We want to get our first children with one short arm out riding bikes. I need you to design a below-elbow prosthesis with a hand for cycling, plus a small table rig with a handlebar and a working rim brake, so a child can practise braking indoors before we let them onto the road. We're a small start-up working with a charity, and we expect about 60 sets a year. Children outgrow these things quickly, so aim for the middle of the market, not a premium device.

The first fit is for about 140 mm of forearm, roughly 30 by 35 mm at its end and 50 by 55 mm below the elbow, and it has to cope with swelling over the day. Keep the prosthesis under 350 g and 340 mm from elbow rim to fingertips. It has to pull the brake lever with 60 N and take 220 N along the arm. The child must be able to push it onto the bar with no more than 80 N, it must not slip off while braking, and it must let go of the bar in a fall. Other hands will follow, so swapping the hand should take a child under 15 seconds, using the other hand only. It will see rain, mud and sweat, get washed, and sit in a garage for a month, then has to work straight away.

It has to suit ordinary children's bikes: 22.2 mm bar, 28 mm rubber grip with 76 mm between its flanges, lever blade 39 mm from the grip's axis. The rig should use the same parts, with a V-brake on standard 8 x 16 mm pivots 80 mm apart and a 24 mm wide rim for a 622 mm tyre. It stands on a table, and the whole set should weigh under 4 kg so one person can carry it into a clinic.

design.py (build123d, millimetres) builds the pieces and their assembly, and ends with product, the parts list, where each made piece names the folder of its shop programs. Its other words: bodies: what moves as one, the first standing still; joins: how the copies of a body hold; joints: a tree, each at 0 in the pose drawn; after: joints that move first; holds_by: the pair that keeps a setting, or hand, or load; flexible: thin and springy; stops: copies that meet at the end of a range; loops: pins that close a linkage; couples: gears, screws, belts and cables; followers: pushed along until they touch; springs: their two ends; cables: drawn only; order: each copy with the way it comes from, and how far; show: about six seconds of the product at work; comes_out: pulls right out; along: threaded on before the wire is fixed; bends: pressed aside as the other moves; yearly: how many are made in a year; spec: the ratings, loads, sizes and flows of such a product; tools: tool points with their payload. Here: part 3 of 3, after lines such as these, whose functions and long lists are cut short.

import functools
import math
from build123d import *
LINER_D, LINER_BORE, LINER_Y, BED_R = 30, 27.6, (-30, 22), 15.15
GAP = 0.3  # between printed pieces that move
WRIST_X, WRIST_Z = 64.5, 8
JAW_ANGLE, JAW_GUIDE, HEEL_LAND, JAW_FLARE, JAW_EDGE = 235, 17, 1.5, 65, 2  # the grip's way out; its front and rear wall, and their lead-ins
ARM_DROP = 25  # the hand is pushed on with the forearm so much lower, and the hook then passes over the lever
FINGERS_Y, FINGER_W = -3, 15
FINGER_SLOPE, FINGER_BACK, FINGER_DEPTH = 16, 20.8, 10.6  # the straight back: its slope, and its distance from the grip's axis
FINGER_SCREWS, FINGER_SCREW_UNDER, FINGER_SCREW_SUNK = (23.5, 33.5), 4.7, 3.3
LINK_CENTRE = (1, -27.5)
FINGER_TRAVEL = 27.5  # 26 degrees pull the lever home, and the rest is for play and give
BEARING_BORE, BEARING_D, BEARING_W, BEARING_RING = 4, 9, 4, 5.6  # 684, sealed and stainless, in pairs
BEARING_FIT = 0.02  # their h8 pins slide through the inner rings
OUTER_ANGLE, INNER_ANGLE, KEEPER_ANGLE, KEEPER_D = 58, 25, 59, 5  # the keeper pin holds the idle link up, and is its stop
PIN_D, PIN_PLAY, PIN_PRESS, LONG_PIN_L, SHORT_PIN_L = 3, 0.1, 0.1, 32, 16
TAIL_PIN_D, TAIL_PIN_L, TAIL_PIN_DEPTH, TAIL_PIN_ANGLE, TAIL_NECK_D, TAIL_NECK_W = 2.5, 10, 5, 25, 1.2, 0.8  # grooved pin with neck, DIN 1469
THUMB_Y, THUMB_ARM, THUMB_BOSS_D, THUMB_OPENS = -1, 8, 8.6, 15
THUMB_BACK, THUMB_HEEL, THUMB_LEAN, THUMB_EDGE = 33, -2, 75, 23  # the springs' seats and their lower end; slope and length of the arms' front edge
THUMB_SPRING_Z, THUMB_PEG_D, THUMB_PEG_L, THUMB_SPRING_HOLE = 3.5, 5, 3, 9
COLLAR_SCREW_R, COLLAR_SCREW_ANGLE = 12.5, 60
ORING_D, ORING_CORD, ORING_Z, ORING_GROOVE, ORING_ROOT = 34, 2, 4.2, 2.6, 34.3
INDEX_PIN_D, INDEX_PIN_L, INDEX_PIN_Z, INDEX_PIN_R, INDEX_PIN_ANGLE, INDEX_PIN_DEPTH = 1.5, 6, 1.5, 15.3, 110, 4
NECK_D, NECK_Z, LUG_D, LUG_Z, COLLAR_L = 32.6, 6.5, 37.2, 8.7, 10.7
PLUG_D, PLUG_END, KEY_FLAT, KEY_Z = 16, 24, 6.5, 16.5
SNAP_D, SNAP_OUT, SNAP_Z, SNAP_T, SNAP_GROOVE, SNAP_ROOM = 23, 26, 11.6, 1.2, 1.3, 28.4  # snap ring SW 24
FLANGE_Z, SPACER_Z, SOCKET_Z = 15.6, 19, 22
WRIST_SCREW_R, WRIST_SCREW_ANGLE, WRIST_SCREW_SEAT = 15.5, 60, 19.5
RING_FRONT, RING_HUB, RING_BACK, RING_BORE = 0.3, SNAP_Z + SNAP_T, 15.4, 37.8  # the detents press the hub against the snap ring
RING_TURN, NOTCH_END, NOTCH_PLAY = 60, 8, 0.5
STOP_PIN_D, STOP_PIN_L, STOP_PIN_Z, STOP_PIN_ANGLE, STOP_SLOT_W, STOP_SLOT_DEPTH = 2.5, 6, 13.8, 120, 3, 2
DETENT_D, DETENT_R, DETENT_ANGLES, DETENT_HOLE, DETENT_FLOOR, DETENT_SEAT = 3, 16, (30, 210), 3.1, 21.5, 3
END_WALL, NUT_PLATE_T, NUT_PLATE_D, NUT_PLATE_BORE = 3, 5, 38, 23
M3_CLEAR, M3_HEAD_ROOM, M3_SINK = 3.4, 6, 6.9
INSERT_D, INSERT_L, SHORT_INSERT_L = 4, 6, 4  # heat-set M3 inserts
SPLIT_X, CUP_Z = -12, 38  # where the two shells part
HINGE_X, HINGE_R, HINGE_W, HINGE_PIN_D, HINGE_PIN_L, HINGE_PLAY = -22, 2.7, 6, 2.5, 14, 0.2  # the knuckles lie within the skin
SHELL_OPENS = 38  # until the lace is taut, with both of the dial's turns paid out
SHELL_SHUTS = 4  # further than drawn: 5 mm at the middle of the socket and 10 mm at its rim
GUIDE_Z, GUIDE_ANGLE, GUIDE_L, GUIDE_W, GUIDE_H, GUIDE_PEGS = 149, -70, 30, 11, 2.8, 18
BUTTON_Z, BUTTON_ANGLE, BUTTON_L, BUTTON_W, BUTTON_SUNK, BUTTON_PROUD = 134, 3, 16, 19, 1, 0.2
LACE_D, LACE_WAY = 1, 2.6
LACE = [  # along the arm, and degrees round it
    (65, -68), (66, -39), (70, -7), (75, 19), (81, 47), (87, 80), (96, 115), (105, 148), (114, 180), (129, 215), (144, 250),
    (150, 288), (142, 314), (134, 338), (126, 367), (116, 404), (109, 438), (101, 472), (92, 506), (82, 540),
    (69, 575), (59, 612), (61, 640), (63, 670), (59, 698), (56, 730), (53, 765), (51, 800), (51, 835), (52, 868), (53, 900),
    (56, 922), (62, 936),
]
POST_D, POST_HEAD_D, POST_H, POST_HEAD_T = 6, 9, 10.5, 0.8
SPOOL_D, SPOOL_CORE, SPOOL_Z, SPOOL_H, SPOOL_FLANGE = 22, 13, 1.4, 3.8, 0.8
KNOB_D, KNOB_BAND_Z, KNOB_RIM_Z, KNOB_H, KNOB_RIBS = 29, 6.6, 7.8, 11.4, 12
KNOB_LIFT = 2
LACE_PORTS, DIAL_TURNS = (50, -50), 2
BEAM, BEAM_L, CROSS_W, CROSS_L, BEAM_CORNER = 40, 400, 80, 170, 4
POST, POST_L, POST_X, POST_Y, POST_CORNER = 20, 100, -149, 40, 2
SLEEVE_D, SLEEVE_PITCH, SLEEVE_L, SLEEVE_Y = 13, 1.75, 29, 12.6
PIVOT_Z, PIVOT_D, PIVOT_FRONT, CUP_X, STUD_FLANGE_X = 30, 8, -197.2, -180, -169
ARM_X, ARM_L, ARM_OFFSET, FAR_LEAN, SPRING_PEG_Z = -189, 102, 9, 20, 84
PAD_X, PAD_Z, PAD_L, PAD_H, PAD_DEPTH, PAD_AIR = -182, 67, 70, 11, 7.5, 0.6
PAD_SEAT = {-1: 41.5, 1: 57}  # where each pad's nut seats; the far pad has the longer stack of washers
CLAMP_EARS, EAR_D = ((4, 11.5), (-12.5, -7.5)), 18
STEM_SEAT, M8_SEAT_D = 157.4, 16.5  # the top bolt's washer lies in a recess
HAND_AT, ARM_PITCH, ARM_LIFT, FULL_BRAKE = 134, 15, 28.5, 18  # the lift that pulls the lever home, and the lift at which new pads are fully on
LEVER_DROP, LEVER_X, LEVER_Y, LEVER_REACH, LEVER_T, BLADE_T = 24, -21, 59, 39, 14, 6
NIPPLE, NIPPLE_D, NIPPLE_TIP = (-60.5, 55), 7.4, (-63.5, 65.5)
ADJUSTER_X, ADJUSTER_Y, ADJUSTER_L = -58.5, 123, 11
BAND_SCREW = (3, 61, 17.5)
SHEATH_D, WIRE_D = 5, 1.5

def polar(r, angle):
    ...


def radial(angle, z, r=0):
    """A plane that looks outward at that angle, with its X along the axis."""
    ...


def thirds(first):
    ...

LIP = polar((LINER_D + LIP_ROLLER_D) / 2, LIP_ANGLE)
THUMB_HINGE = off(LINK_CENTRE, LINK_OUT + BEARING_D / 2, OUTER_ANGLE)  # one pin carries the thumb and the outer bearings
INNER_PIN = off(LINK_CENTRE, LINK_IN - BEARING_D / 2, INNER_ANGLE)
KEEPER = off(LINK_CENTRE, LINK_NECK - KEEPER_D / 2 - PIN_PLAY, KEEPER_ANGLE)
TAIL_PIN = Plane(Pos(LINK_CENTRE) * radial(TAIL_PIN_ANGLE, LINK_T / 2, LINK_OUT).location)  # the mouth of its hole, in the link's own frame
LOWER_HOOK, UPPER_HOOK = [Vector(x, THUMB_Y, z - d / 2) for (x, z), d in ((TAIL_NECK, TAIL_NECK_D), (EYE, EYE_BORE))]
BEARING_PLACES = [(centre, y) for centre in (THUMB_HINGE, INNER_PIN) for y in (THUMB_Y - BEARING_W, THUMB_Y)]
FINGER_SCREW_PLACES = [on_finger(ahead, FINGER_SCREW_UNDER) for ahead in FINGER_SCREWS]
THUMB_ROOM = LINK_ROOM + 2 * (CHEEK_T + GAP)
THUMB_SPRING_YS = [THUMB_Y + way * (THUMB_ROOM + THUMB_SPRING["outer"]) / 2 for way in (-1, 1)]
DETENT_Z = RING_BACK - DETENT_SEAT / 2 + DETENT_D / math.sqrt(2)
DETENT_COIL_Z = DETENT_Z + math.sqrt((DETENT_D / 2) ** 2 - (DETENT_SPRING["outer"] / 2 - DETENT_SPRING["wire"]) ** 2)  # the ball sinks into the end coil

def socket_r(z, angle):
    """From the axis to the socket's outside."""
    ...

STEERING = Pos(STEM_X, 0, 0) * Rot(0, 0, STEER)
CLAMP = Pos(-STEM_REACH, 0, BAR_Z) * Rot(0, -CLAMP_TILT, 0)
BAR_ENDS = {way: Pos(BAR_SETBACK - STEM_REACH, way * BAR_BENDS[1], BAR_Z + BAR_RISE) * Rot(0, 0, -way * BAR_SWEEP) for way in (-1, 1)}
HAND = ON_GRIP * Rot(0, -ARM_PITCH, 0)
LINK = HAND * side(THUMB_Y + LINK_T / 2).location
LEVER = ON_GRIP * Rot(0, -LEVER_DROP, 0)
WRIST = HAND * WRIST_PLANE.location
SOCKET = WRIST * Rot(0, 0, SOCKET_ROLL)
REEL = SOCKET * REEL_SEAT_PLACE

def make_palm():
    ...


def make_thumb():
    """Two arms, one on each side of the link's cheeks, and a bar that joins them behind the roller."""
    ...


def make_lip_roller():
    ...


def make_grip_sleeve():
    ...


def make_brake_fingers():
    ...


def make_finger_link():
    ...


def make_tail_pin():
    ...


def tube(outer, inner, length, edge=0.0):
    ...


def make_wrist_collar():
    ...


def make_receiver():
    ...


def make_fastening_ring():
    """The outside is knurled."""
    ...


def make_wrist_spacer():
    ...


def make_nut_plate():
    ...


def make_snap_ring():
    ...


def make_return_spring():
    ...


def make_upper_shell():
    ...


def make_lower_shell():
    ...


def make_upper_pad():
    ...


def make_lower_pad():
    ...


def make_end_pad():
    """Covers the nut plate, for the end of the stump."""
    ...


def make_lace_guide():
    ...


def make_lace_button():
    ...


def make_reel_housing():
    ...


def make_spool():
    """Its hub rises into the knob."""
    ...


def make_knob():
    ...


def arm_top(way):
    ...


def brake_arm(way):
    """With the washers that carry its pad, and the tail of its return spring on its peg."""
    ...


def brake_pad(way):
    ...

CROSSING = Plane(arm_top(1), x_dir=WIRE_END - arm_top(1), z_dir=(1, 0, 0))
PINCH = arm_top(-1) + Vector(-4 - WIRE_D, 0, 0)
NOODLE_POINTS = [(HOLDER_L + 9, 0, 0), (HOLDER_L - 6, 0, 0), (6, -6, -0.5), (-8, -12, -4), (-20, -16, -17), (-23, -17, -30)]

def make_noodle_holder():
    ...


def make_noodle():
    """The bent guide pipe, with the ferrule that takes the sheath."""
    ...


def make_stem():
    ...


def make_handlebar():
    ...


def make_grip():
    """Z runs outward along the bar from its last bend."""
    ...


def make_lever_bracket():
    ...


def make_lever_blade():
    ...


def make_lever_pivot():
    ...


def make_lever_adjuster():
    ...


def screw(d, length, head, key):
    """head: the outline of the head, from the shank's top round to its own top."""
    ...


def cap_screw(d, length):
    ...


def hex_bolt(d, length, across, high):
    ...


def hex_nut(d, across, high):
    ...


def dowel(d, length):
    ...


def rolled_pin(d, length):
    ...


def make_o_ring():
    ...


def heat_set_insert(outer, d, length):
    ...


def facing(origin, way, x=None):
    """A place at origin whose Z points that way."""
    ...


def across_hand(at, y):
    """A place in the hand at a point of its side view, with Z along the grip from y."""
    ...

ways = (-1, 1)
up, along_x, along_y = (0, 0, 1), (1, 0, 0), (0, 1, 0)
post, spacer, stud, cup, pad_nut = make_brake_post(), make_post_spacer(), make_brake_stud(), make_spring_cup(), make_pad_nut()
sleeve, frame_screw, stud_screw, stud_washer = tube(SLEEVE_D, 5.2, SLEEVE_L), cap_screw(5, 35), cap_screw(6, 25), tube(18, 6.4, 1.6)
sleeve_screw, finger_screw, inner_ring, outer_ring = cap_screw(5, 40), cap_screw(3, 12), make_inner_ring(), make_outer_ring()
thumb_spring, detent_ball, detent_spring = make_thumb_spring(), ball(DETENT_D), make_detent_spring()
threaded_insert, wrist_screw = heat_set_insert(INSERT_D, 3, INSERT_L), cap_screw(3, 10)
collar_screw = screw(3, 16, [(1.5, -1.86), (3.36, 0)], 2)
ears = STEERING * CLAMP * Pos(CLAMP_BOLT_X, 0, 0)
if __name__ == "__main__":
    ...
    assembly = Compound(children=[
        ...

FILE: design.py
        *[facing((PIVOT_FRONT, way * POST_Y, PIVOT_Z), (-1, 0, 0)) * stud_washer for way in ways],  # Stud washer
        *[facing((PIVOT_FRONT - 1.6, way * POST_Y, PIVOT_Z), (-1, 0, 0)) * stud_screw for way in ways],  # Stud screw
        facing((CUP_X, -POST_Y, PIVOT_Z), along_x, (0, -1, 1)) * cup,  # Near spring cup-1
        facing((CUP_X, POST_Y, PIVOT_Z), along_x, (0, -1, -1)) * cup,  # Far spring cup-1
        brake_arm(-1),  # Near brake arm-1
        brake_arm(1),  # Far brake arm-1
        brake_pad(-1),  # Near brake pad-1
        brake_pad(1),  # Far brake pad-1
        facing((PAD_X, -PAD_SEAT[-1], PAD_Z), (0, -1, 0)) * pad_nut,  # Near pad nut-1
        facing((PAD_X, PAD_SEAT[1], PAD_Z), along_y) * pad_nut,  # Far pad nut-1
        facing(PINCH, (-1, 0, 0)) * cap_screw(6, 8),  # Pinch bolt-1
        CROSSING.location * make_noodle_holder(),  # Guide pipe holder-1
        CROSSING.location * make_noodle(),  # Guide pipe-1
        STEERING * make_stem(),  # Stem-1
        STEERING * make_handlebar(),  # Handlebar-1
        STEERING * Pos(0, 0, STEM_SEAT) * tube(16, 8.4, 1.6),  # Stem washer-1
        STEERING * Pos(0, 0, STEM_SEAT + 1.6) * hex_bolt(8, 130, 13, 5.3),  # Stem bolt-1
        ears * Pos(0, 0, CLAMP_EARS[0][1]) * tube(16, 8.4, 1.6),  # Clamp washer-1
        ears * Pos(0, 0, CLAMP_EARS[0][1] + 1.6) * hex_bolt(8, 40, 13, 5.3),  # Clamp bolt-1
        ears * Pos(0, 0, CLAMP_EARS[1][0]) * Rot(180, 0, 0) * hex_nut(8, 13, 6.8),  # Clamp nut-1
        *[STEERING * BAR_ENDS[way] * Rot(-90 * way, 0, 0) * make_grip() for way in ways],  # Grip
        LEVER * make_lever_bracket(),  # Lever bracket-1
        LEVER * make_lever_blade(),  # Lever blade-1
        LEVER * Pos(LEVER_X, LEVER_Y, 0) * make_lever_pivot(),  # Lever pivot-1
        LEVER * facing((ADJUSTER_X, ADJUSTER_Y, 0), along_y, along_x) * make_lever_adjuster(),  # Lever adjuster-1
        LEVER * facing(BAND_SCREW, along_x) * cap_screw(4, 12),  # Lever screw-1

        HAND * facing((0, LINER_Y[0], 0), along_y) * make_grip_sleeve(),  # Grip sleeve-1
        HAND * make_palm(),  # Palm-1
        HAND * make_thumb(),  # Thumb-1
        across_hand(THUMB_HINGE, THUMB_Y - LONG_PIN_L / 2) * dowel(BEARING_BORE - BEARING_FIT, LONG_PIN_L),  # Thumb pin-1
        *[HAND * facing((THUMB_BACK, y, THUMB_SPRING_Z), along_x) * thumb_spring for y in THUMB_SPRING_YS],  # Thumb spring
        across_hand(LIP, THUMB_Y - THUMB_ROOM / 2 + GAP) * make_lip_roller(),  # Lip roller-1
        across_hand(LIP, THUMB_Y - LONG_PIN_L / 2) * dowel(PIN_D, LONG_PIN_L),  # Roller pin-1
        *[across_hand(centre, y) * inner_ring for centre, y in BEARING_PLACES],  # Bearing inner ring

        *[across_hand(centre, y) * outer_ring for centre, y in BEARING_PLACES],  # Bearing outer ring
        across_hand(INNER_PIN, THUMB_Y - SHORT_PIN_L / 2) * dowel(BEARING_BORE - BEARING_FIT, SHORT_PIN_L),  # Link pin-1
        across_hand(KEEPER, THUMB_Y - SHORT_PIN_L / 2) * dowel(KEEPER_D, SHORT_PIN_L),  # Keeper pin-1
        LINK * make_finger_link(),  # Finger link-1
        LINK * TAIL_PIN.offset(-TAIL_PIN_DEPTH).location * make_tail_pin(),  # Tail pin-1
        HAND * facing(LOWER_HOOK, UPPER_HOOK - LOWER_HOOK) * make_return_spring(),  # Return spring-1
        HAND * make_brake_fingers(),  # Brake fingers-1
        *[across_hand(at, FINGERS_Y + FINGER_W - FINGER_SCREW_SUNK) * finger_screw for at in FINGER_SCREW_PLACES],  # Finger screw
        *[WRIST * Pos(polar(COLLAR_SCREW_R, angle)) * threaded_insert for angle in thirds(COLLAR_SCREW_ANGLE)],  # Threaded insert
        WRIST * make_wrist_collar(),  # Wrist collar-1
        *[WRIST * Pos(*polar(COLLAR_SCREW_R, angle), COLLAR_L - (M3_SINK - 6.72) / 2) * collar_screw for angle in thirds(COLLAR_SCREW_ANGLE)],  # Collar screw
        WRIST * Pos(0, 0, ORING_Z) * make_o_ring(),  # O-ring-1
        WRIST * radial(INDEX_PIN_ANGLE, INDEX_PIN_Z, INDEX_PIN_R).location * rolled_pin(INDEX_PIN_D, INDEX_PIN_L),  # Index pin-1

        WRIST * make_receiver(),  # Receiver-1
        WRIST * Pos(*polar(DETENT_R, STOP_PIN_ANGLE), STOP_PIN_Z) * dowel(STOP_PIN_D, STOP_PIN_L),  # Ring stop pin-1
        *[WRIST * Pos(*polar(DETENT_R, angle), DETENT_Z) * detent_ball for angle in DETENT_ANGLES],  # Detent ball
        *[WRIST * Pos(*polar(DETENT_R, angle), DETENT_COIL_Z) * detent_spring for angle in DETENT_ANGLES],  # Detent spring
        WRIST * make_fastening_ring(),  # Fastening ring-1
        WRIST * Pos(0, 0, SNAP_Z) * make_snap_ring(),  # Snap ring-1
        WRIST * make_wrist_spacer(),  # Wrist spacer-1
        *[WRIST * facing((*polar(WRIST_SCREW_R, angle), WRIST_SCREW_SEAT), (0, 0, -1)) * wrist_screw for angle in thirds(WRIST_SCREW_ANGLE)],  # Wrist screw
        WRIST * Pos(0, 0, SOCKET_Z + END_WALL) * make_nut_plate(),  # Nut plate-1
        SOCKET * make_upper_shell(),  # Upper shell-1
        SOCKET * make_lower_shell(),  # Lower shell-1
        SOCKET * facing((HINGE_X, -HINGE_PIN_L / 2, CUP_Z), along_y) * dowel(HINGE_PIN_D, HINGE_PIN_L),  # Hinge pin-1
        SOCKET * make_upper_pad(),  # Upper pad-1
        SOCKET * make_lower_pad(),  # Lower pad-1
        WRIST * Pos(0, 0, SOCKET_Z + END_WALL + NUT_PLATE_T) * make_end_pad(),  # End pad-1
        SOCKET * make_lace_guide(),  # Lace guide-1
        SOCKET * make_lace_button(),  # Lace button-1
        REEL * heat_set_insert(INSERT_D, 3, SHORT_INSERT_L),  # Reel insert-1
        REEL * make_reel_housing(),  # Reel housing-1
        REEL * make_spool(),  # Spool-1
        REEL * make_knob(),  # Knob-1
        REEL * Pos(0, 0, POST_H) * screw(3, 14, [(1.5, 0), (2.85, 0), (2.85, 0.3), (2.3, 1.1), (1.3, 1.65)], 2),  # Reel screw-1
    ])

# ================================================================ product
def at(place, x=0, y=0, z=0):
    return [round(v, 3) for v in (place * Pos(x, y, z)).position]


def toward(place, x=0, y=0, z=0):
    return [round(v, 6) for v in (place * Pos(x, y, z)).position - place.position]


def in_hand(point, y=THUMB_Y):
    return at(HAND, point[0], y, point[1])


def copies(name, *numbers):
    return [f"{name}-{n}" for n in numbers]


def put(*names, way=None, travel=40, **more):
    return {"put": list(names), **({"from": list(way), "travel": travel} if way else {}), **more}


def lace_point(z, angle):
    over = LACE_D * 0.8 + (BUTTON_PROUD if abs(z - BUTTON_Z) < BUTTON_L else 0)
    x, y = polar(socket_r(z, angle) + over, angle)
    return ["lower shell" if x < SPLIT_X else "socket", at(SOCKET, x, y, z)]


def lace_port(angle, r):
    return ["socket" if r > SPOOL_D / 2 else "spool", at(REEL, *polar(r, angle), SPOOL_Z + SPOOL_H / 2)]


def made(folder, material, finish):
    return {"folder": folder, "material": material, "finish": finish}


def bought(name, finish, material, grams, *threads):
    return {"bought": name, "finish": finish, "material": material, "grams": grams, **({"threads": list(threads)} if threads else {})}


def stainless(name):
    return {"bought": name, "finish": "stainless steel"}


def zinc(name):
    return {"bought": name, "finish": "zinc steel"}


def thread(male, d, pitch, start, end):
    return {"male": male, "d": d, "pitch": pitch, "from": list(start), "to": list(end)}


def pad_thread(way):
    return thread(True, 6, 1, (PAD_X, way * (PAD_SEAT[way] - 4), PAD_Z), (PAD_X, way * (PAD_SEAT[way] + 6), PAD_Z))


HAND_BLUE, SOCKET_BLUE, BLACK = "#1d47a8 plastic", "#1e9fd6 plastic", "black plastic"
ALUMINIUM, STAINLESS, PROFILE = "aluminium 6061-T6", "stainless steel 304", "aluminium 6063-T6"
BRAKE_LEVER, STEM_AND_BAR = "child's bicycle brake lever for a 22.2 mm bar", "child's riser handlebar 22.2 x 560 with its stem"
NEAR_BRAKE, FAR_BRAKE = "V-brake arm 102 mm, left, with spring and pad", "V-brake arm 102 mm, right, with spring, pad and guide pipe"
UP, FORWARD, BACK, NEAR, FAR = (0, 0, 1), (-1, 0, 0), (1, 0, 0), (0, -1, 0), (0, 1, 0)
INBOARD, OUTBOARD = toward(HAND, y=1), toward(HAND, y=-1)
UP_ARM, DOWN_ARM, OFF_REEL = toward(WRIST, z=1), toward(WRIST, z=-1), toward(REEL, z=1)
AHEAD = toward(HAND * Rot(0, -FINGER_SLOPE, 0), x=-1)
LEVER_PULL, HOOK_FORCE, HAND_OFF = 11, 60, 25
LEVER_END = 11.1  # the blade all but meets the little finger
ARM_RATIO = (LEVER_X - NIPPLE[0]) / (arm_top(-1).Z + arm_top(1).Z - 2 * PIVOT_Z)
LACE_REEL = "lace dial 29 mm, push to wind, pull to release and stays released, with 1 mm lace"
LINK_OUT_TURN = 10  # the link is pushed in from the front, and swung home along its arc
DIAL_RANGE = 360 * DIAL_TURNS
DIAL_TIGHT = -DIAL_RANGE * SHELL_SHUTS / SHELL_OPENS
PIPE = CROSSING.location
SHEATH_LOOP = [(-66, -45, 137), (-61, 30, 119), (-66, 95, 94), (-94, 150, 82), (-145, 185, 84), (-208, 190, 100), (-232, 171, 114), (-254, 144, 129), (-253, 122, 136)]
SHEATH = [
    *[["rig", at(LEVER, ADJUSTER_X, ADJUSTER_Y + y), toward(LEVER, y=1)] for y in (3, 20)],
    *[["rig" if k < len(SHEATH_LOOP) / 2 else "far arm", list(p)] for k, p in enumerate(SHEATH_LOOP)],
    *[["far arm", at(PIPE * facing(NOODLE_POINTS[-1], (-0.1, 0, -1)), z=z), toward(PIPE, 0.1, 0, 1)] for z in (15, 2)],
]
BEARINGS = range(1, len(BEARING_PLACES) + 1)
DETENTS = list(enumerate(DETENT_ANGLES, 1))
BRAKING = [{"move": {"arm lift": lift}, "seconds": seconds} for lift, seconds in ((FULL_BRAKE, 0.5), (ARM_LIFT, 0.5), (0, 0.7))]  # brake, pull the lever home, let go

product = {
    "name": "Child's cycling prosthesis on its brake rig",
    "yearly": 60,
    "pieces": {
        "Palm": made("palm", "PA12", HAND_BLUE),
        "Brake fingers": made("brake_fingers", "PA12", HAND_BLUE),
        "Thumb": made("thumb", "PA12", HAND_BLUE),
        "Finger link": made("finger_link", "aluminium 7075-T6", "#14285a anodised aluminium"),
        "Grip sleeve": made("grip_sleeve", "acetal (POM)", HAND_BLUE),
        "Lip roller": made("lip_roller", "acetal (POM)", BLACK),
        "Thumb spring": made("thumb_spring", STAINLESS, "stainless steel"),
        "Return spring": made("return_spring", STAINLESS, "stainless steel"),
        "Wrist collar": made("wrist_collar", ALUMINIUM, "aluminium"),
        "Receiver": made("receiver", ALUMINIUM, "aluminium"),
        "Fastening ring": made("fastening_ring", ALUMINIUM, "#2b6c92 anodised aluminium"),
        "Detent spring": made("detent_spring", STAINLESS, "stainless steel"),
        "Wrist spacer": made("wrist_spacer", "acetal (POM)", "white plastic"),
        "Nut plate": made("nut_plate", "aluminium 5052-H32", "aluminium"),
        "Upper shell": made("upper_shell", "PA12", SOCKET_BLUE),
        "Lower shell": made("lower_shell", "PA12", SOCKET_BLUE),
        "Upper pad": made("upper_pad", "fabric", "black fabric"),
        "Lower pad": made("lower_pad", "fabric", "black fabric"),
        "End pad": made("end_pad", "foam", "black foam"),
        "Lace guide": made("lace_guide", "PA12", BLACK),
        "Lace button": made("lace_button", "PA12", BLACK),
        "Long beam": made("long_beam", PROFILE, "aluminium"),
        "Cross beam": made("cross_beam", PROFILE, "aluminium"),
        "Brake post": made("brake_post", PROFILE, "aluminium"),
        "Rim": made("rim", PROFILE, "aluminium"),
        "Post spacer": made("post_spacer", ALUMINIUM, "aluminium"),
        "Brake stud": made("brake_stud", "stainless steel 303", "stainless steel"),

        "Finger screw": stainless("ISO4762 M3x12"),
        "Thumb pin": bought("parallel pin ISO 2338 4 x 32, class h8, stainless", "stainless steel", "stainless steel 303", 3.2),
        "Link pin": bought("parallel pin ISO 2338 4 x 16, class h8, stainless", "stainless steel", "stainless steel 303", 1.6),
        "Tail pin": bought("grooved pin with neck DIN 1469 2.5 x 10, stainless", "stainless steel", "stainless steel 303", 0.4),
        "Keeper pin": stainless("ISO2338 5x16"),
        "Roller pin": stainless("ISO2338 3x32"),
        "Bearing inner ring": stainless("BEARING 684"),
        "Bearing outer ring": stainless("BEARING 684"),
        "Index pin": bought("slotted spring pin ISO 8752 1.5 x 6, stainless", "stainless steel", "stainless spring steel 301", 0.05),
        "Ring stop pin": stainless("ISO2338 2.5x6"),
        # Solid, in a hole of its own size; its grooves bite in one outer knuckle and have run out before the middle one
        "Hinge pin": bought("grooved pin ISO 8745 2.5 x 14, half-length taper, stainless", "stainless steel", "stainless steel 303", 0.5),
        "Threaded insert": {"bought": "INSERT M3x6"},
        "Reel insert": {"bought": "INSERT M3x4"},
        "Collar screw": stainless("ISO10642 M3x16"),
        "Wrist screw": stainless("ISO4762 M3x10"),
        "Reel housing": bought(LACE_REEL, BLACK, "PA6-GF30", 2.5),
        "Spool": bought(LACE_REEL, "white plastic", "acetal (POM)", 1.5),
        "Knob": bought(LACE_REEL, BLACK, "PA6-GF30", 3.5),
        "Reel screw": {"bought": "ISO7380 M3x14", "finish": "blackened steel", "material": STAINLESS},
        # Greased; it takes up the coupling's rattle and keeps the unlocked hand from dropping out
        "O-ring": {"bought": "ORING 34x2", "finish": "#c0392b rubber", "material": "silicone"},
        "Detent ball": stainless("BALL 3"),
        "Snap ring": {**bought("snap ring SW 24 for a 24 mm shaft, 1.2 mm, stainless", "stainless steel", "stainless spring steel 301", 1), "flexible": True},

        "Beam cap": bought("end cap for 40 x 40 profile", BLACK, "PA6-GF30", 6),
        "Cross beam cap": bought("end cap for 80 x 40 profile", BLACK, "PA6-GF30", 12),
        "Post cap": bought("end cap for 20 x 20 profile", BLACK, "PA6-GF30", 1.3),
        "Fastener sleeve": bought("self-cutting sleeve of a profile fastener, slot 8", "zinc steel", "steel C45", 18, thread(True, SLEEVE_D, -SLEEVE_PITCH, (0, 0, 0), (0, 0, SLEEVE_L))),
        "Fastener screw": zinc("ISO4762 M5x40"),
        "Slot nut": bought("slot nut 8, M5", "zinc steel", "steel C45", 14, thread(False, 5, 0.8, (0, 0, -2.7), (0, 0, -11.65))),
        "Stem nut": bought("slot nut 8, M8", "zinc steel", "steel C45", 13, thread(False, 8, 1.25, (0, 0, -2.7), (0, 0, -11.65))),
        "Frame screw": zinc("ISO4762 M5x35"),
        # The arch is their spring: they are wetted with threadlocker and drawn up one turn past contact, not to a torque
        "Rim screw": zinc("ISO4762 M5x25"),
        "Rim end nut": bought("slot nut 8, M6", "zinc steel", "steel C45", 14, thread(False, 6, 1, (0, 0, -2.7), (0, 0, -11.65))),
        "Rim end screw": zinc("ISO4762 M6x10"),
        "Stud screw": zinc("ISO4762 M6x25"),
        "Foot screw": zinc("ISO4762 M4x16"),
        "Stud washer": bought("wide washer DIN 9021 M6", "zinc steel", "mild steel S235", 2.8),
        "Stem bolt": zinc("ISO4017 M8x130"),
        "Stem washer": zinc("ISO7089 M8"),
        "Clamp bolt": zinc("ISO4017 M8x40"),
        "Clamp washer": zinc("ISO7089 M8"),
        "Clamp nut": zinc("ISO4032 M8"),
        "Tyre": bought("bicycle tyre 35-622, a 350 mm length, its ends trimmed with a knife on fitting", "black rubber", "rubber", 90),
        "Stem": bought(STEM_AND_BAR, "black paint", "mild steel S235", 240),
        "Handlebar": bought(STEM_AND_BAR, "black paint", "mild steel S235", 350),
        "Grip": bought("child's flanged handlebar grip for 22.2 mm", "#ecd060 rubber", "TPE", 30),
        "Lever bracket": bought(
            BRAKE_LEVER, BLACK, "PA6-GF30", 38,
            thread(False, 4, 0.7, (-3.6, *BAND_SCREW[1:]), (-10.3, *BAND_SCREW[1:])), thread(False, 5, 0.8, (ADJUSTER_X, ADJUSTER_Y, 0), (ADJUSTER_X, ADJUSTER_Y - 14, 0))),
        "Lever blade": bought(BRAKE_LEVER, "aluminium", "aluminium A380", 26),
        "Lever pivot": bought(BRAKE_LEVER, "zinc steel", "steel C45", 4),
        "Lever adjuster": bought(BRAKE_LEVER, "aluminium", ALUMINIUM, 3, thread(True, 5, 0.8, (0, 0, 0), (0, 0, -10))),
        "Lever screw": zinc("ISO4762 M4x12"),
        "Near pivot bush": bought(NEAR_BRAKE, "zinc steel", "steel C45", 8),
        "Near spring cup": bought(NEAR_BRAKE, BLACK, "PA6-GF30", 6),
        "Near brake arm": bought(NEAR_BRAKE, "aluminium", ALUMINIUM, 42, thread(False, 6, 1, arm_top(-1) - Vector(4, 0, 0), arm_top(-1) + Vector(4, 0, 0))),
        "Near brake pad": bought(NEAR_BRAKE, "black rubber", "rubber", 16, pad_thread(-1)),
        "Near pad nut": bought(NEAR_BRAKE, "zinc steel", "steel C45", 4, thread(False, 6, 1, (0, 0, 0), (0, 0, 7))),
        "Pinch bolt": bought(NEAR_BRAKE, "zinc steel", "steel C45", 5, thread(True, 6, 1, (0, 0, 0), (0, 0, -8))),
        "Far pivot bush": bought(FAR_BRAKE, "zinc steel", "steel C45", 8),
        "Far spring cup": bought(FAR_BRAKE, BLACK, "PA6-GF30", 6),
        "Far brake arm": bought(FAR_BRAKE, "aluminium", ALUMINIUM, 45),
        "Far brake pad": bought(FAR_BRAKE, "black rubber", "rubber", 19, pad_thread(1)),
        "Far pad nut": bought(FAR_BRAKE, "zinc steel", "steel C45", 4, thread(False, 6, 1, (0, 0, 0), (0, 0, 7))),
        "Guide pipe holder": bought(FAR_BRAKE, "stainless steel", STAINLESS, 7),
        "Guide pipe": bought(FAR_BRAKE, "aluminium", ALUMINIUM, 4),
    },
    "bodies": {
        "rig": ["Long beam-1"],
        "hand": [
            "Palm-1", "Thumb pin-1", "Link pin-1", "Keeper pin-1", *copies("Bearing inner ring", *BEARINGS), *copies("Thumb spring", 1, 2), "Return spring-1",
            *copies("Threaded insert", 1, 2, 3), "Wrist collar-1", *copies("Collar screw", 1, 2, 3), "O-ring-1", "Index pin-1"],
        "thumb": ["Thumb-1"],
        "lip roller": ["Lip roller-1", "Roller pin-1"],
        "fingers": ["Brake fingers-1", "Finger link-1", "Tail pin-1", *copies("Finger screw", 1, 2)],
        **{f"bearing {n}": copies("Bearing outer ring", n) for n in BEARINGS},
        "socket": [
            "Upper shell-1", "Receiver-1", "Ring stop pin-1", *copies("Detent spring", 1, 2), "Snap ring-1", "Wrist spacer-1", *copies("Wrist screw", 1, 2, 3), "Nut plate-1",
            "Hinge pin-1", "Upper pad-1", "Lower pad-1", "End pad-1", "Lace guide-1", "Lace button-1", "Reel insert-1", "Reel housing-1", "Reel screw-1"],
        "ring": ["Fastening ring-1"],
        **{f"detent {n}": copies("Detent ball", n) for n, _ in DETENTS},
        "lower shell": ["Lower shell-1"],
        "spool": ["Spool-1"],
        "knob": ["Knob-1"],
        "lever": ["Lever blade-1"],
        "near arm": ["Near brake arm-1", "Near brake pad-1", "Near pad nut-1", "Pinch bolt-1"],
        "far arm": ["Far brake arm-1", "Far brake pad-1", "Far pad nut-1", "Guide pipe holder-1", "Guide pipe-1"],
    },
    "joins": [
        # The brass inserts are knurled and melted in
        *[[insert, "Palm-1", "press"] for insert in copies("Threaded insert", 1, 2, 3)],
        ["Reel insert-1", "Upper shell-1", "press"],
        *[[pin, "Palm-1", "press"] for pin in ("Thumb pin-1", "Link pin-1", "Keeper pin-1")],
        # Retaining compound; the inner rings lie between the palm's collars, so neither pin can walk out
        *[[f"Bearing inner ring-{n}", "Thumb pin-1" if n < 3 else "Link pin-1", "glue"] for n in BEARINGS],
        ["Tail pin-1", "Finger link-1", "press"],
        ["Grip sleeve-1", "Grip-1", "press"],
        ["Roller pin-1", "Lip roller-1", "press"],
        ["Index pin-1", "Wrist collar-1", "press"],
        ["Ring stop pin-1", "Receiver-1", "press"],
        ["Hinge pin-1", "Upper shell-1", "press"],
        *[[piece, "Upper shell-1", "glue"] for piece in ("Lace guide-1", "Lace button-1")],
        # The sock hangs on glued hook-and-loop patches and comes out for washing
        ["Upper pad-1", "Upper shell-1", "glue"],
        ["Lower pad-1", "Upper pad-1", "sew"],
        ["End pad-1", "Nut plate-1", "glue"],
        ["Beam cap-1", "Long beam-1", "press"],
        *[[f"Cross beam cap-{n}", "Cross beam-1", "press"] for n in (1, 2)],
        *[[f"Post cap-{n}", f"Brake post-{n}", "press"] for n in (1, 2)],
        *[[f"Grip-{n}", "Handlebar-1", "press"] for n in (1, 2)],
        ["Lever bracket-1", "Handlebar-1", "clamp"],
        # The holder swings on its rivet and the pipe is only hooked into it; the wire's pull keeps both in line
        ["Guide pipe holder-1", "Far brake arm-1", "press"],
        ["Guide pipe-1", "Guide pipe holder-1", "press"],
        ["Tyre-1", "Rim-1", "snap"],
    ],
    "joints": [
        {"name": "arm lift", "type": "hinge", "on": "rig", "moves": "hand", "at": in_hand((0, 0)), "axis": OUTBOARD, "range": [0, ARM_LIFT], "holds_by": "hand"},
        # It opens 4.5 degrees as the sleeve passes along the jaw; the rest is for a hand that comes on or off askew
        {"name": "thumb", "type": "hinge", "on": "hand", "moves": "thumb", "at": in_hand(THUMB_HINGE), "axis": OUTBOARD, "range": [0, THUMB_OPENS]},
        {"name": "lip roller", "type": "hinge", "on": "thumb", "moves": "lip roller", "at": in_hand(LIP), "axis": INBOARD},
        # A curved track on bearings; the return spring and the lever's own spring take the fingers back
        {"name": "brake fingers", "type": "hinge", "on": "hand", "moves": "fingers", "at": in_hand(LINK_CENTRE), "axis": INBOARD, "range": [0, FINGER_TRAVEL]},
        *[{"name": f"bearing {n}", "type": "hinge", "on": "hand", "moves": f"bearing {n}", "at": in_hand(centre, y + BEARING_W / 2), "axis": INBOARD} for n, (centre, y) in zip(BEARINGS, BEARING_PLACES)],
        # Locked, the ring's lugs hold the hand; unlocked, the O-ring keeps it until the child pulls it off
        {"name": "hand release", "type": "slide", "on": "hand", "moves": "socket", "at": at(WRIST, z=KEY_Z), "axis": UP_ARM, "range": [0, HAND_OFF], "comes_out": True, "after": {"fastening ring": RING_TURN}, "holds_by": "hand"},
        {"name": "fastening ring", "type": "hinge", "on": "socket", "moves": "ring", "at": at(WRIST, z=RING_HUB + 1), "axis": UP_ARM, "range": [0, RING_TURN], "holds_by": ["Detent ball-1", "Fastening ring-1"]},
        *[{"name": f"detent {n}", "type": "slide", "on": "socket", "moves": f"detent {n}", "at": at(WRIST, *polar(DETENT_R, angle), DETENT_Z), "axis": UP_ARM, "range": [0, 1]} for n, angle in DETENTS],
        {"name": "lace dial", "type": "hinge", "on": "socket", "moves": "spool", "at": at(REEL, z=SPOOL_H), "axis": OFF_REEL, "range": [DIAL_TIGHT, DIAL_RANGE], "after": {"dial release": KNOB_LIFT}, "holds_by": ["Spool-1", "Reel housing-1"]},
        {"name": "dial release", "type": "slide", "on": "spool", "moves": "knob", "at": at(REEL, z=KNOB_RIM_Z), "axis": OFF_REEL, "range": [0, KNOB_LIFT], "holds_by": ["Knob-1", "Spool-1"]},
        {"name": "lower shell", "type": "hinge", "on": "socket", "moves": "lower shell", "at": at(SOCKET, HINGE_X, 0, CUP_Z), "axis": toward(SOCKET, y=-1), "range": [-SHELL_SHUTS, SHELL_OPENS]},
        {"name": "brake lever", "type": "hinge", "on": "rig", "moves": "lever", "at": at(LEVER, LEVER_X, LEVER_Y), "axis": toward(LEVER, z=1), "range": [0, LEVER_END]},
        # New pads meet the rim at 4.4 degrees of the lever and are fully on at 7.4; the last third of the swing is in reserve for wear.
        {"name": "near arm", "type": "hinge", "on": "rig", "moves": "near arm", "at": [ARM_X, -POST_Y, PIVOT_Z], "axis": FORWARD, "range": [0, ARM_RATIO * LEVER_END]},
        {"name": "far arm", "type": "hinge", "on": "rig", "moves": "far arm", "at": [ARM_X, POST_Y, PIVOT_Z], "axis": BACK, "range": [0, ARM_RATIO * LEVER_END]},
    ],
    "stops": [
        {"joint": "thumb", "at": 0, "between": ["Thumb-1", "Palm-1"]},
        {"joint": "brake fingers", "at": 0, "between": ["Finger link-1", "Keeper pin-1"]},
        {"joint": "brake fingers", "at": FINGER_TRAVEL, "between": ["Brake fingers-1", "Palm-1"]},
        *[{"joint": "fastening ring", "at": end, "between": ["Fastening ring-1", "Ring stop pin-1"]} for end in (0, RING_TURN)],
        *[{"joint": "dial release", "at": end, "between": ["Knob-1", "Spool-1"]} for end in (0, KNOB_LIFT)],
        {"joint": "lower shell", "at": -SHELL_SHUTS, "between": ["Lower shell-1", "Upper shell-1"]},
    ],
    # The blade lies between hook and spur, under the fingers; the slot is open below
    "loops": [{"type": "slot", "between": ["fingers", "lever"], "at": at(LEVER, -LEVER_REACH, FINGERS_Y), "axis": toward(LEVER, z=1), "along": INBOARD}],
    "couples": [
        # The lace only draws the shell shut; it opens by its weight and the arm's push
        {"follows": "lower shell", "drive": "lace dial", "ratio": SHELL_OPENS / DIAL_RANGE, "cable": True},
        {"follows": "near arm", "drive": "brake lever", "ratio": ARM_RATIO, "cable": True},
        {"follows": "far arm", "drive": "brake lever", "ratio": ARM_RATIO, "cable": True},
    ],
    "followers": [{"joint": f"detent {n}", "between": [f"Detent ball-{n}", "Fastening ring-1"], "toward": -1} for n, _ in DETENTS],
    # The lower shell closes on the sock and presses it in
    "bends": [[half, "Lower shell-1"] for half in ("Lower pad-1", "Upper pad-1")],
    "springs": [
        {"copy": "Return spring-1", "from": ["hand", at(HAND, *UPPER_HOOK)], "to": ["fingers", at(HAND, *LOWER_HOOK)]},
        *[{"copy": f"Thumb spring-{n}", "from": ["hand", in_hand((WRIST_X, THUMB_SPRING_Z), y)], "to": ["thumb", in_hand((THUMB_BACK, THUMB_SPRING_Z), y)]} for n, y in enumerate(THUMB_SPRING_YS, 1)],
        *[{"copy": f"Detent spring-{n}", "from": ["socket", at(WRIST, *polar(DETENT_R, angle), DETENT_FLOOR)], "to": [f"detent {n}", at(WRIST, *polar(DETENT_R, angle), DETENT_COIL_Z)]} for n, angle in DETENTS],
    ],
    "cables": [
        {"d": LACE_D, "finish": "black rubber", "through": [
            lace_port(LACE_PORTS[0], 8), lace_port(LACE_PORTS[0], 15), *[lace_point(*p) for p in LACE], lace_port(LACE_PORTS[1], 15), lace_port(LACE_PORTS[1], 8)]},
        {"d": SHEATH_D, "finish": "dark grey plastic", "through": SHEATH},
        {"d": WIRE_D, "finish": "stainless steel", "through": [
            ["lever", at(LEVER, NIPPLE[0], 63)], *SHEATH, *[["far arm", at(PIPE, *p)] for p in NOODLE_POINTS[:1:-1]],
            *[["far arm", at(PIPE, *p), toward(PIPE, x=1)] for p in NOODLE_POINTS[1::-1]],
            ["near arm", list(PINCH + Vector(WIRE_D / 2, 0, 3.8)), toward(PIPE, x=1)], ["near arm", list(PINCH + Vector(5, -24, -6))]]},
    ],
    "order": [
        # The rig's frame
        put("Long beam-1"),
        put(*copies("Fastener sleeve", 1, 2), way=BACK),
        put("Cross beam-1", way=BACK),
        put("Slot nut-1", "Stem nut-1", way=NEAR, travel=110),
        put("Slot nut-2", way=FAR, travel=110),
        put(*copies("Fastener screw", 1, 2), way=FORWARD, travel=BEAM_L + 20),
        put(*copies("Slot nut", 3, 4), "Rim end nut-1", way=FORWARD, travel=BEAM_L),
        put("Slot nut-6", way=FORWARD, travel=BEAM_L),
        put("Slot nut-5", way=FORWARD, travel=BEAM_L),
        put("Beam cap-1", way=FORWARD),
        put("Rim-1", way=UP),
        put(*copies("Rim screw", 1, 2), "Rim end screw-1", way=UP, travel=60),
        put("Tyre-1", way=UP),
        *[put(f"{piece}-{n}", way=way, travel=50) for n, way in ((1, NEAR), (2, FAR)) for piece in ("Cross beam cap", "Post spacer", "Brake post", "Frame screw")],
        put(*copies("Post cap", 1, 2), way=UP),
        # Brake, handlebar and lever
        put(*copies("Brake stud", 1, 2), way=FORWARD),
        put(*copies("Foot screw", 1, 2), way=BACK),
        put("Near pivot bush-1", "Near spring cup-1", "Near brake arm-1", "Near brake pad-1", "Near pad nut-1", "Pinch bolt-1", way=FORWARD, travel=60),
        put("Far pivot bush-1", "Far spring cup-1", "Far brake arm-1", "Far brake pad-1", "Far pad nut-1", "Guide pipe holder-1", "Guide pipe-1", way=FORWARD, travel=60),
        put(*copies("Stud washer", 1, 2), way=FORWARD),
        put(*copies("Stud screw", 1, 2), way=FORWARD, travel=60),
        put("Stem-1", "Handlebar-1", way=UP),
        put("Stem washer-1", way=UP),
        put("Stem bolt-1", way=UP, travel=140),
        put("Clamp washer-1", way=toward(STEERING * CLAMP, z=1)),
        put("Clamp bolt-1", way=toward(STEERING * CLAMP, z=1), travel=50),
        put("Clamp nut-1", way=toward(STEERING * CLAMP, z=-1), travel=20),
        put("Lever bracket-1", "Lever blade-1", "Lever pivot-1", "Lever adjuster-1", way=OUTBOARD, travel=140),
        put("Lever screw-1", way=toward(LEVER, x=1), travel=20),
        # The empty grip's open end folds to pass through the sleeve; wetted with alcohol, the two go onto the bar together
        {"group": "left grip", "steps": [put("Grip-1"), put("Grip sleeve-1", way=INBOARD, travel=70)]},
        put("@left grip", way=OUTBOARD, travel=100),
        put("Grip-2", way=toward(STEERING * BAR_ENDS[1], y=1), travel=100),
        # The prosthesis
        {"group": "thumb set", "steps": [
            put("Thumb-1"),
            put("Lip roller-1", way=toward(HAND, z=1), travel=60),
            put("Roller pin-1", way=INBOARD)]},
        {"group": "finger set", "steps": [
            put("Finger link-1"),
            put("Tail pin-1", way=toward(LINK * TAIL_PIN.location, z=1)),
            put("Brake fingers-1", way=AHEAD, travel=50),
            put(*copies("Finger screw", 1, 2), way=INBOARD)]},
        {"group": "sock", "steps": [put("Upper pad-1"), put("Lower pad-1", way=toward(SOCKET, x=-1))]},
        {"group": "socket", "steps": [
            put("Upper shell-1"),
            put("Nut plate-1", way=UP_ARM, travel=180),
            put("Wrist spacer-1", way=DOWN_ARM),
            put("Receiver-1", way=DOWN_ARM),
            put(*copies("Wrist screw", 1, 2, 3), "Ring stop pin-1", *copies("Detent spring", 1, 2), way=DOWN_ARM),
            put(*copies("Detent ball", 1, 2), way=DOWN_ARM),
            put("Fastening ring-1", way=DOWN_ARM),
            put("Snap ring-1", way=DOWN_ARM),
            put("Lace guide-1", way=toward(SOCKET, *polar(1, GUIDE_ANGLE))),
            put("Lace button-1", way=toward(SOCKET, *polar(1, BUTTON_ANGLE))),
            put("Reel insert-1", way=OFF_REEL),
            put("Reel housing-1", "Spool-1", "Knob-1", way=OFF_REEL),
            put("Reel screw-1", way=OFF_REEL),
            put("End pad-1", way=UP_ARM, travel=170),
            put("@sock", way=UP_ARM, travel=160),
            put("Lower shell-1", way=toward(SOCKET, x=-1)),
            put("Hinge pin-1", way=toward(SOCKET, y=1))]},
        {"group": "prosthesis", "steps": [
            put("Palm-1"),
            put(*copies("Threaded insert", 1, 2, 3), way=UP_ARM),
            *[put(f"Bearing inner ring-{n}", f"Bearing outer ring-{n}", way=toward(HAND * Rot(0, -OUTER_ANGLE, 0), x=-1), travel=60) for n in (1, 2)],
            # The spring is hung in its eye, and drawn down over the tail pin once the link is in
            put("Return spring-1", way=toward(HAND, z=-1), travel=50),
            put("@finger set", way=AHEAD, travel=80, turn={"at": in_hand(LINK_CENTRE), "axis": OUTBOARD, "angle": LINK_OUT_TURN}),
            put("Keeper pin-1", way=INBOARD),
            *[put(f"Bearing inner ring-{n}", f"Bearing outer ring-{n}", way=toward(HAND, z=-1)) for n in (3, 4)],
            put("Link pin-1", way=INBOARD),
            put("@thumb set", way=toward(HAND * Rot(0, -THUMB_LEAN, 0), x=-1), travel=60),
            put("Thumb pin-1", way=INBOARD, travel=60),
            put(*copies("Thumb spring", 1, 2), way=UP_ARM),
            put("Wrist collar-1", way=UP_ARM),
            put(*copies("Collar screw", 1, 2, 3), "O-ring-1", way=UP_ARM),
            put("Index pin-1", way=toward(WRIST, *polar(1, INDEX_PIN_ANGLE))),
            # The ring is turned open, the socket pushed on, and the ring turned shut
            put("@socket", way=UP_ARM)]},
        # With the forearm low, the hand is pushed forward and down until the thumb snaps behind the sleeve; raising the arm lays the hook over the lever
        put("@prosthesis", way=toward(HAND * Rot(0, ARM_DROP - JAW_ANGLE, 0), x=-1), travel=50, turn={"at": in_hand((0, 0)), "axis": INBOARD, "angle": ARM_DROP}),
    ],
    "show": [
        *BRAKING,
        # Changing the hand
        {"move": {"fastening ring": RING_TURN}, "seconds": 0.3},
        {"move": {"hand release": HAND_OFF}, "seconds": 0.5},
        {"move": {"hand release": 0}, "seconds": 0.5},
        {"move": {"fastening ring": 0}, "seconds": 0.3},
        # Opening the socket and lacing it tight
        {"move": {"dial release": KNOB_LIFT}, "seconds": 0.15},
        {"move": {"lace dial": DIAL_RANGE}, "seconds": 0.6},
        {"move": {"dial release": 0}, "seconds": 0.15},
        {"move": {"lace dial": DIAL_TIGHT}, "seconds": 0.7},
        *BRAKING,
    ],
    "spec": {
        "grams": 3300,  # an estimate without the table clamps: about 300 g of prosthesis, and the rig from its profiles and bicycle parts
        "work": [{"drive": "arm lift", "by": "arm", "out": "brake lever", "travel": LEVER_PULL, "newtons": HOOK_FORCE * (LEVER_Y - FINGERS_Y)}],
        "loads": [
            {"on": "Brake fingers-1", "newtons": HOOK_FORCE, "way": toward(LEVER, x=-1), "at": at(LEVER, -LEVER_REACH - 3, FINGERS_Y)},
            {"on": "Nut plate-1", "newtons": 220, "way": UP_ARM}],
    },
    "tools": [{"on": "Brake fingers-1", "at": at(LEVER, -LEVER_REACH, FINGERS_Y), "payload_kg": HOOK_FORCE / 10}],  # the hook's pull on the lever, not a weight that it carries
}
